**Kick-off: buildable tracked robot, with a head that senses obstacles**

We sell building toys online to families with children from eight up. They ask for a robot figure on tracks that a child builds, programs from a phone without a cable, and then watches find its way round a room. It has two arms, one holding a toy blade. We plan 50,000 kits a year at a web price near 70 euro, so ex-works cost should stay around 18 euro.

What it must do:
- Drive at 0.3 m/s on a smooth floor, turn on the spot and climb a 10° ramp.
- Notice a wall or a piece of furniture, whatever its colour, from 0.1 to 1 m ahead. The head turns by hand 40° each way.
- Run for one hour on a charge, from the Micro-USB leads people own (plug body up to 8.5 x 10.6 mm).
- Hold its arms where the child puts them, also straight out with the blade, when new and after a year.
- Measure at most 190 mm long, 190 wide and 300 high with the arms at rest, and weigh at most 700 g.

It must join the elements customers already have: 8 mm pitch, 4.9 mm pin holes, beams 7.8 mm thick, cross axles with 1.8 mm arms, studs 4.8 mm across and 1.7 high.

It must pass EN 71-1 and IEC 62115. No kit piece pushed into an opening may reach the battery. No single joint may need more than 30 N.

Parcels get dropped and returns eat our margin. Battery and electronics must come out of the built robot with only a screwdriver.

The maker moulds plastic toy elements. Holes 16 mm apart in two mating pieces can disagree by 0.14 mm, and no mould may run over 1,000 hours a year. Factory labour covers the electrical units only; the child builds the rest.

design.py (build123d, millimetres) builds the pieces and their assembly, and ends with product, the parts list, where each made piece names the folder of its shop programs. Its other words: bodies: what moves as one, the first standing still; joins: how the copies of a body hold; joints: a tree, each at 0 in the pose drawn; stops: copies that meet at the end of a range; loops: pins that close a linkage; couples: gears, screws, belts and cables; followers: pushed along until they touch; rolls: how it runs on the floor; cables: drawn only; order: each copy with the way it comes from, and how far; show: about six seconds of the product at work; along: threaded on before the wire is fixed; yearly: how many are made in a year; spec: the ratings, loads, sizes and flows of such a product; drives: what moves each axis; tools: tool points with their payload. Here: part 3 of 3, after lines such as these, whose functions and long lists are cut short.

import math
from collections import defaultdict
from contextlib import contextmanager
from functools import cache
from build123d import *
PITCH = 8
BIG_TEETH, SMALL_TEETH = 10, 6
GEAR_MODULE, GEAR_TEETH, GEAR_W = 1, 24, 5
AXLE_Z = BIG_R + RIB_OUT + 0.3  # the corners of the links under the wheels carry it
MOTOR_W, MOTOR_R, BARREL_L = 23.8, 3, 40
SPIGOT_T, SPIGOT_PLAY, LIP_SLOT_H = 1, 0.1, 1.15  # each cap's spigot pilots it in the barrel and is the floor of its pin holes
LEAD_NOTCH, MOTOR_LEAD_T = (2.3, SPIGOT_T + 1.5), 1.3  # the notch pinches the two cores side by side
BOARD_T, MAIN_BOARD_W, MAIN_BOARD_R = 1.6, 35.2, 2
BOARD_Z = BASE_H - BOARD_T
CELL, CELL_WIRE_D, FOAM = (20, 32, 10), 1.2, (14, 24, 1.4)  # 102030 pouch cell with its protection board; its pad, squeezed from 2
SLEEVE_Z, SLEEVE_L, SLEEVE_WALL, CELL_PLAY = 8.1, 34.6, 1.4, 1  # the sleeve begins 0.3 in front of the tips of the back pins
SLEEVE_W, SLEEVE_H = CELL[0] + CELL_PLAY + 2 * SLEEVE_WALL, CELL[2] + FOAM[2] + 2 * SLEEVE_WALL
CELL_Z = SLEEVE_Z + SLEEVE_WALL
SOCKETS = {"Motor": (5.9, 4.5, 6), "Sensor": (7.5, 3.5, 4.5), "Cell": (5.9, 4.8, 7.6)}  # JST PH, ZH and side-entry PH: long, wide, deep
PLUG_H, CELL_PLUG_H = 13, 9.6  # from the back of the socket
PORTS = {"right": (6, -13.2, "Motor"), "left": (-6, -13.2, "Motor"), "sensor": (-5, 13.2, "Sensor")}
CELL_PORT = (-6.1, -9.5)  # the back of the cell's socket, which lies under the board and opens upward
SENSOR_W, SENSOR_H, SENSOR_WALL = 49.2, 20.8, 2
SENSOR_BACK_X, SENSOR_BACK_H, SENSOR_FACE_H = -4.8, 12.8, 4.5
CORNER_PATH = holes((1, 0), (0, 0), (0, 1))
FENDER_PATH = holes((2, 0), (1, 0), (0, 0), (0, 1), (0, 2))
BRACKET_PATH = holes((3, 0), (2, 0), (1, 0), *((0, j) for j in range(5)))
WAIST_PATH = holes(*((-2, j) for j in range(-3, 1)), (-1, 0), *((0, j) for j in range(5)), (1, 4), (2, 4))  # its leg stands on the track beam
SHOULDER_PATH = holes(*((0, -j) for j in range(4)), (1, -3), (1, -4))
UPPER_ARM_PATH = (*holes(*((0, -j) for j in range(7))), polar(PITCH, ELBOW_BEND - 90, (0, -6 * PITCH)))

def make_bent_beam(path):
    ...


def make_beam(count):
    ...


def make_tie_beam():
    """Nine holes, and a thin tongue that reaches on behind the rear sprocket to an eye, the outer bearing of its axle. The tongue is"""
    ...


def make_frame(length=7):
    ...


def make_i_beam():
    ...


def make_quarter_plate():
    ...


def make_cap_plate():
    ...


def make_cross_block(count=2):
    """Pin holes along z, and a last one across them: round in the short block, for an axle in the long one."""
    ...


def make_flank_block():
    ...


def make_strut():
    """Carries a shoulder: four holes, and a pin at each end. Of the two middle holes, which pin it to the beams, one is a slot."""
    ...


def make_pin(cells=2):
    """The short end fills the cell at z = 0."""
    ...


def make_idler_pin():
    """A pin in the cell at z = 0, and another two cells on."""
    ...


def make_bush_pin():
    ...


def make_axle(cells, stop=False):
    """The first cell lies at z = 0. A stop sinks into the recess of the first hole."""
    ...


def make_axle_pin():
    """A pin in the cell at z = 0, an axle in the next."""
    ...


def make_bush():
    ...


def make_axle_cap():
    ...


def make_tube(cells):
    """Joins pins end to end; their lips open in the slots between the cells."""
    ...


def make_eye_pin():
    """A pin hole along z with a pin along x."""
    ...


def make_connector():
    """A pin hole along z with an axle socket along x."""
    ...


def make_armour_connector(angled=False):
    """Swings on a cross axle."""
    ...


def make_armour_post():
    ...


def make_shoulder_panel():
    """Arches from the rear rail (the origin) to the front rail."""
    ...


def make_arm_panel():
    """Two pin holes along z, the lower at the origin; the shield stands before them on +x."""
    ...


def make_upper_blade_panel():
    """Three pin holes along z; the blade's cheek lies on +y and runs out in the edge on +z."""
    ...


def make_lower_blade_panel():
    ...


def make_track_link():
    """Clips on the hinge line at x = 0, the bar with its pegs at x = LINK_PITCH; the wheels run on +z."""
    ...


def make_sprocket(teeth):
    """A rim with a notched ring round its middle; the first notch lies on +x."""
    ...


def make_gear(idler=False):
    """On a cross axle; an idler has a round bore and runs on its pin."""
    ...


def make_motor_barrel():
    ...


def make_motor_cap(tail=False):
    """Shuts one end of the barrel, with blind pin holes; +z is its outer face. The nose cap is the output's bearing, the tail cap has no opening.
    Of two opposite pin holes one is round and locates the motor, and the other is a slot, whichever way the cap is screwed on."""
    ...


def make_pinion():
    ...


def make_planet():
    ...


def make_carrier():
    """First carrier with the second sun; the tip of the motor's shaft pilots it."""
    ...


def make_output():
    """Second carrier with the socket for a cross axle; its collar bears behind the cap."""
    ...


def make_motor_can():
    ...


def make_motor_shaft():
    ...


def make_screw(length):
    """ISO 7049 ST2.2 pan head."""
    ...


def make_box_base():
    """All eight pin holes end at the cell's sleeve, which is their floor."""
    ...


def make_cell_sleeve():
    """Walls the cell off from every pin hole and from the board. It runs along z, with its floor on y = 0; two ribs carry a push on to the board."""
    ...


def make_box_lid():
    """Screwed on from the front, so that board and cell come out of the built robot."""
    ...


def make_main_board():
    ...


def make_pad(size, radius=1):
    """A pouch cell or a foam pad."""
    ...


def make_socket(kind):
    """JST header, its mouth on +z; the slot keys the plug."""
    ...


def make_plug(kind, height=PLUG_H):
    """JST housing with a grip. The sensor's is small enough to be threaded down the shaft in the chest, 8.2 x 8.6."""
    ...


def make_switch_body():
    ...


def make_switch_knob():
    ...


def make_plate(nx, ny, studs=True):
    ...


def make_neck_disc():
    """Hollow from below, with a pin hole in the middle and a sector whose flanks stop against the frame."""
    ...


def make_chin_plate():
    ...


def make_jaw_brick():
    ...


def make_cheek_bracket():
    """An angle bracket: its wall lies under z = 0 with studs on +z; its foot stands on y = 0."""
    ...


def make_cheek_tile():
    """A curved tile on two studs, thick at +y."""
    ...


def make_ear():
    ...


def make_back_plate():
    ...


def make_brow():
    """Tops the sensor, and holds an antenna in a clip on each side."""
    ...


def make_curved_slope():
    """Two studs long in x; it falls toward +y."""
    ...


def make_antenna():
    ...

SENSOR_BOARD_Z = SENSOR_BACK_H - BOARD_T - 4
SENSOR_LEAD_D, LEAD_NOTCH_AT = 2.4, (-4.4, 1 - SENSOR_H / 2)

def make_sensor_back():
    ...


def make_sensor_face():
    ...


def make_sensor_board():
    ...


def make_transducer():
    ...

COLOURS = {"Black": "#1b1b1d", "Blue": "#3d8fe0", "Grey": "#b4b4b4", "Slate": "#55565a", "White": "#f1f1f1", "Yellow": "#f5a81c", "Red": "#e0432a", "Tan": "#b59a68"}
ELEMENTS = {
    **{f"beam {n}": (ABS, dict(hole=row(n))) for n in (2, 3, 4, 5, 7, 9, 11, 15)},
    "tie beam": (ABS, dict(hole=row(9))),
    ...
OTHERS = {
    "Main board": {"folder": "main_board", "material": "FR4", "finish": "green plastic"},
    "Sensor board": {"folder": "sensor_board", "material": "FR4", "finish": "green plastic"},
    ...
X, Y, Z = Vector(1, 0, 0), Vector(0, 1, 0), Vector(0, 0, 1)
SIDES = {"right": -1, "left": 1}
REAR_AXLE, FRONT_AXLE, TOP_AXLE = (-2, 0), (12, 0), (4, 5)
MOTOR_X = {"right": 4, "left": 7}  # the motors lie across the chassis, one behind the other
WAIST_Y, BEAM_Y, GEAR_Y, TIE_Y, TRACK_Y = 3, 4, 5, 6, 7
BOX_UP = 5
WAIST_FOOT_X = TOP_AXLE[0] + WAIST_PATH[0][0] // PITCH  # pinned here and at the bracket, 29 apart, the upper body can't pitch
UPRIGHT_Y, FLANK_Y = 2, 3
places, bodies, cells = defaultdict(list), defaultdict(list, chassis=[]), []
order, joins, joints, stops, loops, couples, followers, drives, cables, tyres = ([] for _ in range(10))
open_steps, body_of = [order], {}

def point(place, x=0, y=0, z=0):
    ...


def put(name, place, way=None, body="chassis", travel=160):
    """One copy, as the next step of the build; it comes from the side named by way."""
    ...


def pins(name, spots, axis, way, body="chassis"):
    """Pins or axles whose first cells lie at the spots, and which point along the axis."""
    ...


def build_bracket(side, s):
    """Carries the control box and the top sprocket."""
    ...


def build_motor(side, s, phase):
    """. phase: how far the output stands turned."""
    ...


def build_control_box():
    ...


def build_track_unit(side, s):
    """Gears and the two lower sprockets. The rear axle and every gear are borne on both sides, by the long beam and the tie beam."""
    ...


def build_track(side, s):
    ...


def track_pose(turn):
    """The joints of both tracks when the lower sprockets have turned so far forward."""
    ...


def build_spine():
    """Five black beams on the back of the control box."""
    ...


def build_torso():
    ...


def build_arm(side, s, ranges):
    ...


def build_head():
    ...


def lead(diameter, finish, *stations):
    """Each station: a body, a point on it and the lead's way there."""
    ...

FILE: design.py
def lay_leads():
    free = lambda x, y, height, *way: ("chassis", (x, y, AXLE_Z + height), way)
    plug = lambda port: ("chassis", point(box_top, *PORTS[port][:2], PLUG_H), -X)
    front, notch_z = point(box_top, z=PLUG_H)[0], (LEAD_NOTCH[1] + SPIGOT_T - BARREL_L) / 2
    ways = {"right": [free(38, 18, 17, 1, 0, 0), free(front + 3, 18, 17, 1, -0.2, 0), free(front + 12, 11, 22, 0, -1, 0.9)],
             "left": [free(front + 7, -17, 19, 1, 0.4, 0.6), free(front + 13, -11, 25, -0.2, 1, 0.4)]}
    for side, motor in motors.items():
        lead(MOTOR_LEAD_T, "black rubber", *(("chassis", point(motor, 0, y, notch_z), Z) for y in (5.8, MOTOR_W / 2)), *ways[side], plug(side))
    roof, plug_z = SLEEVE_Z + SLEEVE_H, BOARD_Z - SOCKETS["Cell"][1] / 2
    for d, finish in ((1, "red rubber"), (-1, "black rubber")):  # 60 long, in a loop on the sleeve's roof: the board lifts 30 before they are taut
        in_box = lambda x, y, z, way: ("chassis", point(box, x, y, z), way)
        lead(CELL_WIRE_D, finish, in_box(d, 1 - CELL[1] / 2, CELL_Z + CELL[2], X), in_box(2 + d, -11, roof + 1.6, Z + 0.6 * Y), in_box(6.3 + d, 7, plug_z, Z),
             in_box(0, 13.3 + d, plug_z, -Y), in_box(CELL_PORT[0] - d, 7, plug_z, -Z), in_box(CELL_PORT[0] - d, CELL_PORT[1] + CELL_PLUG_H, plug_z, -Z))
    exit_x, exit_z = LEAD_NOTCH_AT[0], SENSOR_BACK_H + SENSOR_LEAD_D / 2
    lead(SENSOR_LEAD_D, "black rubber",
         ("neck", point(sensor, exit_x, 0, SENSOR_BOARD_Z + BOARD_T), (2, 0, -1)), ("neck", point(sensor, exit_x, SENSOR_WALL - SENSOR_H / 2, exit_z), -Z),
         ("neck", point(sensor, exit_x, -SENSOR_H / 2, exit_z), -Z), ("neck", point(sensor, exit_x, -SENSOR_H / 2 - 9, exit_z + 5), (1, 0, -1)),
         free(42.5, -1, 163, -0.2, 0.2, -1), free(40, 0, 146, -0.1, 0, -1), free(32, -2, 122, 0, 0, -1), free(32, -5, 82, 0, 0, -1),
         free(43, -5, 71.2, 1, 0, 0), free(front + 2, -5, 71.2, 1, 0, 0), free(front + 11, -5, 62.2, 0, 0, -1), free(front + 2, -5, 53.2, -1, 0, 0), plug("sensor"))


build_bracket("right", -1)
pins("Black pin", [(x, -BEAM_Y, 1) for x in MOTOR_X.values()] + [(TOP_AXLE[0], -WAIST_Y, BOX_UP + d) for d in (-1, 1)], Y, Y)
motors = {side: build_motor(side, s, 0 if side == "right" else 180 / GEAR_TEETH) for side, s in SIDES.items()}
box, box_top = build_control_box()
pins("Black pin", [(x, WAIST_Y, 1) for x in MOTOR_X.values()] + [(TOP_AXLE[0], UPRIGHT_Y, BOX_UP + d) for d in (-1, 1)], Y, Y)
build_bracket("left", 1)
for side, s in SIDES.items():
    pins("Black pin", [(x, s * WAIST_Y, 0) for x in (WAIST_FOOT_X, MOTOR_X["right"] - 1, MOTOR_X["right"] + 1, *range(MOTOR_X["left"] - 1, MOTOR_X["left"] + 1 + s, 2))], s * Y, s * Y)
    build_track_unit(side, s)
build_spine()
build_torso()
tools = [build_arm("right", -1, {"shoulder": [-75, 245], "grip": [-115, 44]}), build_arm("left", 1, {})]  # the blade ends these two ranges
sensor = build_head()
for side, s in SIDES.items():
    build_track(side, s)
for x, y, kind in PORTS.values():
    plug = put(f"{kind} plug", box_top * Pos(x, y), X)
    joins.append([plug, plug.replace("plug", "socket"), "press"])  # a friction lock, pulled by hand
lay_leads()

# Wherever a pin, axle or stud fills a cell of another element of its body, the two are joined: by the pin's lip, or by ribs on walls that spring
# An element on a single pin (the blade on its eye, a spacer) can also be twisted on it by hand
FITS = {("lip", "hole"): "snap", ("shank", "hole"): "press", ("axle", "cross"): "press", ("stud", "socket"): "press"}
found = {}
for plug, p, a in cells:
    for seat, q, b in cells:
        if (plug, seat) in FITS and a != b and body_of[a] == body_of[b] and math.dist(p, q) < PITCH / 3:
            root = max((r for _, r, c in cells if c == a), key=lambda r: math.dist(p, r))
            under_another = math.dist(root, q) < math.dist(root, p) - 1  # of two thin plates, the lip catches the outer one
            found[a, b] = "press" if under_another else FITS[plug, seat]
joins += [[a, b, how] for (a, b), how in found.items()]

if __name__ == "__main__":
    assembly = Compound(children=[
        *[place * make_beam(2) for place in places["Black beam 2"]],  # Black beam 2
        *[place * make_beam(2) for place in places["Slate beam 2"]],  # Slate beam 2
        *[place * make_beam(3) for place in places["Black beam 3"]],  # Black beam 3
        *[place * make_beam(3) for place in places["Blue beam 3"]],  # Blue beam 3
        *[place * make_beam(4) for place in places["Black beam 4"]],  # Black beam 4
        *[place * make_beam(5) for place in places["Black beam 5"]],  # Black beam 5
        *[place * make_beam(5) for place in places["Blue beam 5"]],  # Blue beam 5
        *[place * make_beam(5) for place in places["Yellow beam 5"]],  # Yellow beam 5
        *[place * make_beam(7) for place in places["Black beam 7"]],  # Black beam 7
        *[place * make_beam(7) for place in places["Blue beam 7"]],  # Blue beam 7
        *[place * make_beam(7) for place in places["White beam 7"]],  # White beam 7
        *[place * make_beam(9) for place in places["Black beam 9"]],  # Black beam 9
        *[place * make_tie_beam() for place in places["Grey tie beam"]],  # Grey tie beam
        *[place * make_beam(11) for place in places["Black beam 11"]],  # Black beam 11
        *[place * make_beam(11) for place in places["Blue beam 11"]],  # Blue beam 11
        *[place * make_beam(11) for place in places["Grey beam 11"]],  # Grey beam 11
        *[place * make_beam(15) for place in places["Black beam 15"]],  # Black beam 15
        *[place * make_bent_beam(CORNER_PATH) for place in places["Blue corner beam"]],  # Blue corner beam
        *[place * make_bent_beam(FENDER_PATH) for place in places["Black fender beam"]],  # Black fender beam
        *[place * make_bent_beam(BRACKET_PATH) for place in places["Black bracket beam"]],  # Black bracket beam
        *[place * make_bent_beam(WAIST_PATH) for place in places["Black waist beam"]],  # Black waist beam
        *[place * make_bent_beam(SHOULDER_PATH) for place in places["White shoulder beam"]],  # White shoulder beam
        *[place * make_bent_beam(UPPER_ARM_PATH) for place in places["Slate upper arm beam"]],  # Slate upper arm beam
        *[place * make_frame(7) for place in places["Grey open frame"]],  # Grey open frame
        *[place * make_frame(13) for place in places["Blue ladder frame"]],  # Blue ladder frame
        *[place * make_i_beam() for place in places["Blue I beam"]],  # Blue I beam
        *[place * make_quarter_plate() for place in places["Blue quarter plate"]],  # Blue quarter plate
        *[place * make_cap_plate() for place in places["Blue cap plate"]],  # Blue cap plate
        *[place * make_cross_block(2) for place in places["Black cross block 2"]],  # Black cross block 2
        *[place * make_cross_block(2) for place in places["Blue cross block 2"]],  # Blue cross block 2
        *[place * make_cross_block(3) for place in places["Blue cross block 3"]],  # Blue cross block 3
        *[place * make_flank_block() for place in places["Blue flank block"]],  # Blue flank block
        *[place * make_strut() for place in places["White strut"]],  # White strut
        *[place * make_pin(2) for place in places["Black pin"]],  # Black pin
        *[place * make_pin(2) for place in places["Blue pin"]],  # Blue pin
        *[place * make_pin(3) for place in places["Black long pin"]],  # Black long pin
        *[place * make_pin(3) for place in places["Blue long pin"]],  # Blue long pin
        *[place * make_idler_pin() for place in places["Blue idler pin"]],  # Blue idler pin
        *[place * make_bush_pin() for place in places["Black bush pin"]],  # Black bush pin
        *[place * make_axle_pin() for place in places["Black axle pin"]],  # Black axle pin
        *[place * make_axle_pin() for place in places["Blue axle pin"]],  # Blue axle pin
        *[place * make_eye_pin() for place in places["Black eye pin"]],  # Black eye pin
        *[place * make_eye_pin() for place in places["Blue eye pin"]],  # Blue eye pin
        *[place * make_axle(1) for place in places["Tan axle 1"]],  # Tan axle 1
        *[place * make_axle(2) for place in places["Red axle 2"]],  # Red axle 2
        *[place * make_axle(5) for place in places["Blue axle 5"]],  # Blue axle 5
        *[place * make_axle(4, stop=True) for place in places["Black stop axle 4"]],  # Black stop axle 4
        *[place * make_axle(5, stop=True) for place in places["Black stop axle 5"]],  # Black stop axle 5
        *[place * make_axle(6, stop=True) for place in places["Black stop axle 6"]],  # Black stop axle 6
        *[place * make_bush() for place in places["Black bush"]],  # Black bush
        *[place * make_axle_cap() for place in places["Black axle cap"]],  # Black axle cap
        *[place * make_tube(1) for place in places["Slate tube 1"]],  # Slate tube 1
        *[place * make_tube(2) for place in places["Blue tube 2"]],  # Blue tube 2
        *[place * make_tube(3) for place in places["Blue tube 3"]],  # Blue tube 3
        *[place * make_connector() for place in places["Blue connector"]],  # Blue connector
        *[place * make_armour_connector() for place in places["White armour connector"]],  # White armour connector
        *[place * make_armour_connector(angled=True) for place in places["Yellow angle connector"]],  # Yellow angle connector
        *[place * make_armour_post() for place in places["White armour post"]],  # White armour post
        *[place * make_shoulder_panel() for place in places["White shoulder panel"]],  # White shoulder panel
        *[place * make_arm_panel() for place in places["White arm panel"]],  # White arm panel
        *[place * make_upper_blade_panel() for place in places["White upper blade panel"]],  # White upper blade panel
        *[place * make_lower_blade_panel() for place in places["White lower blade panel"]],  # White lower blade panel
        *[place * make_track_link() for place in places["Black track link"]],  # Black track link
        *[place * make_sprocket(BIG_TEETH) for place in places["Blue ten-tooth track sprocket"]],  # Blue ten-tooth track sprocket
        *[place * make_sprocket(SMALL_TEETH) for place in places["Blue six-tooth track sprocket"]],  # Blue six-tooth track sprocket
        *[place * make_gear() for place in places["Black gear"]],  # Black gear
        *[place * make_gear(idler=True) for place in places["Black idler gear"]],  # Black idler gear
        *[place * make_motor_barrel() for place in places["Black motor barrel"]],  # Black motor barrel
        *[place * make_motor_cap() for place in places["Slate motor cap"]],  # Slate motor cap
        *[place * make_motor_cap(tail=True) for place in places["Slate motor tail cap"]],  # Slate motor tail cap
        *[place * make_planet() for place in places["White planet"]],  # White planet
        *[place * make_carrier() for place in places["White carrier"]],  # White carrier
        *[place * make_output() for place in places["Red output"]],  # Red output
        *[place * make_box_base() for place in places["Black box base"]],  # Black box base
        *[place * make_cell_sleeve() for place in places["Black cell sleeve"]],  # Black cell sleeve
        *[place * make_box_lid() for place in places["Black box lid"]],  # Black box lid
        *[place * make_neck_disc() for place in places["Blue neck disc"]],  # Blue neck disc
        *[place * make_chin_plate() for place in places["Blue chin plate"]],  # Blue chin plate
        *[place * make_jaw_brick() for place in places["Blue jaw brick"]],  # Blue jaw brick
        *[place * make_cheek_bracket() for place in places["Blue cheek bracket"]],  # Blue cheek bracket
        *[place * make_cheek_tile() for place in places["Blue cheek tile"]],  # Blue cheek tile
        *[place * make_ear() for place in places["Black ear"]],  # Black ear
        *[place * make_back_plate() for place in places["Blue back plate"]],  # Blue back plate
        *[place * make_plate(2, 1) for place in places["Blue plate"]],  # Blue plate
        *[place * make_plate(2, 2, studs=False) for place in places["Blue tile"]],  # Blue tile

        *[place * make_brow() for place in places["Blue brow"]],  # Blue brow
        *[place * make_curved_slope() for place in places["Blue curved slope"]],  # Blue curved slope
        *[place * make_antenna() for place in places["Black antenna"]],  # Black antenna
        *[place * make_sensor_back() for place in places["White sensor back"]],  # White sensor back
        *[place * make_sensor_face() for place in places["White sensor face"]],  # White sensor face
        *[place * make_main_board() for place in places["Main board"]],  # Main board
        *[place * make_sensor_board() for place in places["Sensor board"]],  # Sensor board
        *[place * make_motor_can() for place in places["Motor can"]],  # Motor can
        *[place * make_motor_shaft() for place in places["Motor shaft"]],  # Motor shaft
        *[place * make_pinion() for place in places["Motor pinion"]],  # Motor pinion
        *[place * make_screw(9.5) for place in places["Screw"]],  # Screw
        *[place * make_pad(CELL) for place in places["Cell"]],  # Cell
        *[place * make_pad(FOAM) for place in places["Foam pad"]],  # Foam pad
        *[place * make_socket("Motor") for place in places["Motor socket"]],  # Motor socket
        *[place * make_socket("Sensor") for place in places["Sensor socket"]],  # Sensor socket
        *[place * make_socket("Cell") for place in places["Cell socket"]],  # Cell socket
        *[place * make_plug("Motor") for place in places["Motor plug"]],  # Motor plug
        *[place * make_plug("Sensor") for place in places["Sensor plug"]],  # Sensor plug
        *[place * make_plug("Cell", CELL_PLUG_H) for place in places["Cell plug"]],  # Cell plug
        *[place * make_switch_body() for place in places["Switch body"]],  # Switch body
        *[place * make_switch_knob() for place in places["Switch knob"]],  # Switch knob
        *[place * make_transducer() for place in places["Transmitter"]],  # Transmitter
        *[place * make_transducer() for place in places["Receiver"]],  # Receiver
    ])


def piece(name):
    if name in OTHERS:
        return OTHERS[name]
    colour, element = name.split(" ", 1)
    return {"folder": element.lower().replace(" ", "_").replace("-", "_"), "material": ELEMENTS[element][0], "finish": f"{COLOURS[colour]} plastic"}


SHOW_TURN = 132


def drive(start, end, seconds, stride=6):
    """Runs the tracks, link by link, from one turn of the sprockets to another."""
    turns = range(start, end, stride if end > start else -stride)
    return [{"move": track_pose(turn + turns.step), "seconds": round(seconds / len(turns), 3), "steady": True} for turn in turns]


product = {
    "name": "Tracked block robot",
    "yearly": 50000,
    "pieces": {name: piece(name) for name in places},
    "bodies": dict(bodies),
    "joins": joins,
    "joints": joints,
    "stops": stops,
    "loops": loops,
    "couples": couples,
    "followers": followers,
    "drives": drives,
    "tools": tools,
    # The sprockets run on the chains, not on the floor: the rear ones drive the chains, which turn the others, and a turn gives 121 mm, not 127
    "rolls": {"along": [1, 0, 0], "wheels": tyres},
    # Rails:
    #   VBUS  5 V, 0.3 A from the micro-USB socket, to the charger (MCP73831, 0.28 A) alone
    #   VBAT  3.7 V, 2 A from the protected cell, by its two-way plug and a resettable fuse: motor driver and slide switch
    #   +3V3  3.3 V, 40 mA from the regulator (MCP1700) behind the switch: controller (ATtiny1614), Bluetooth module (RN4871), lamp, sensor
    # Right and left motor: one bridge of the DRV8833PWP each (1.5 A, limited to 0.9 A by its sense resistor), by a flat lead and a two-way plug.
    #   With both tracks blocked the driver loses 0.8 W through its thermal pad, a rise of 50 K, until each motor trips its own PTC.
    # Ultrasonic sensor: 1 burst, 2 +3V3, 3 ground, 4 echo, from the controller by the four-way plug and the four-core lead, wired pin to pin.
    # The slide switch stops the drives: without +3V3 the driver sleeps. A toy has no brakes, encoders or stop button.
    "cables": cables,
    "order": order,
    "show": [
        *drive(0, SHOW_TURN, 1.5),
        {"move": {"neck": 40, "right shoulder": 60, "left shoulder": 45, "right armour": 40, "left armour": 40}, "seconds": 1},
        {"move": {"neck": -40, "right elbow": -35, "left elbow": -35, "right grip": -40, "left grip": -40}, "seconds": 1},
        {"move": {joint: 0 for joint in ("neck", *(f"{side} {part}" for side in SIDES for part in ("shoulder", "armour", "elbow", "grip")))}, "seconds": 1},
        *drive(SHOW_TURN, 0, 1.5),
    ],
    # An hour's driving and turning draws 0.5 A from the 600 mAh cell
    "spec": {"grams": 600, "size": [170, 168, 260], "volts": 3.7, "run_hours": 1},
}
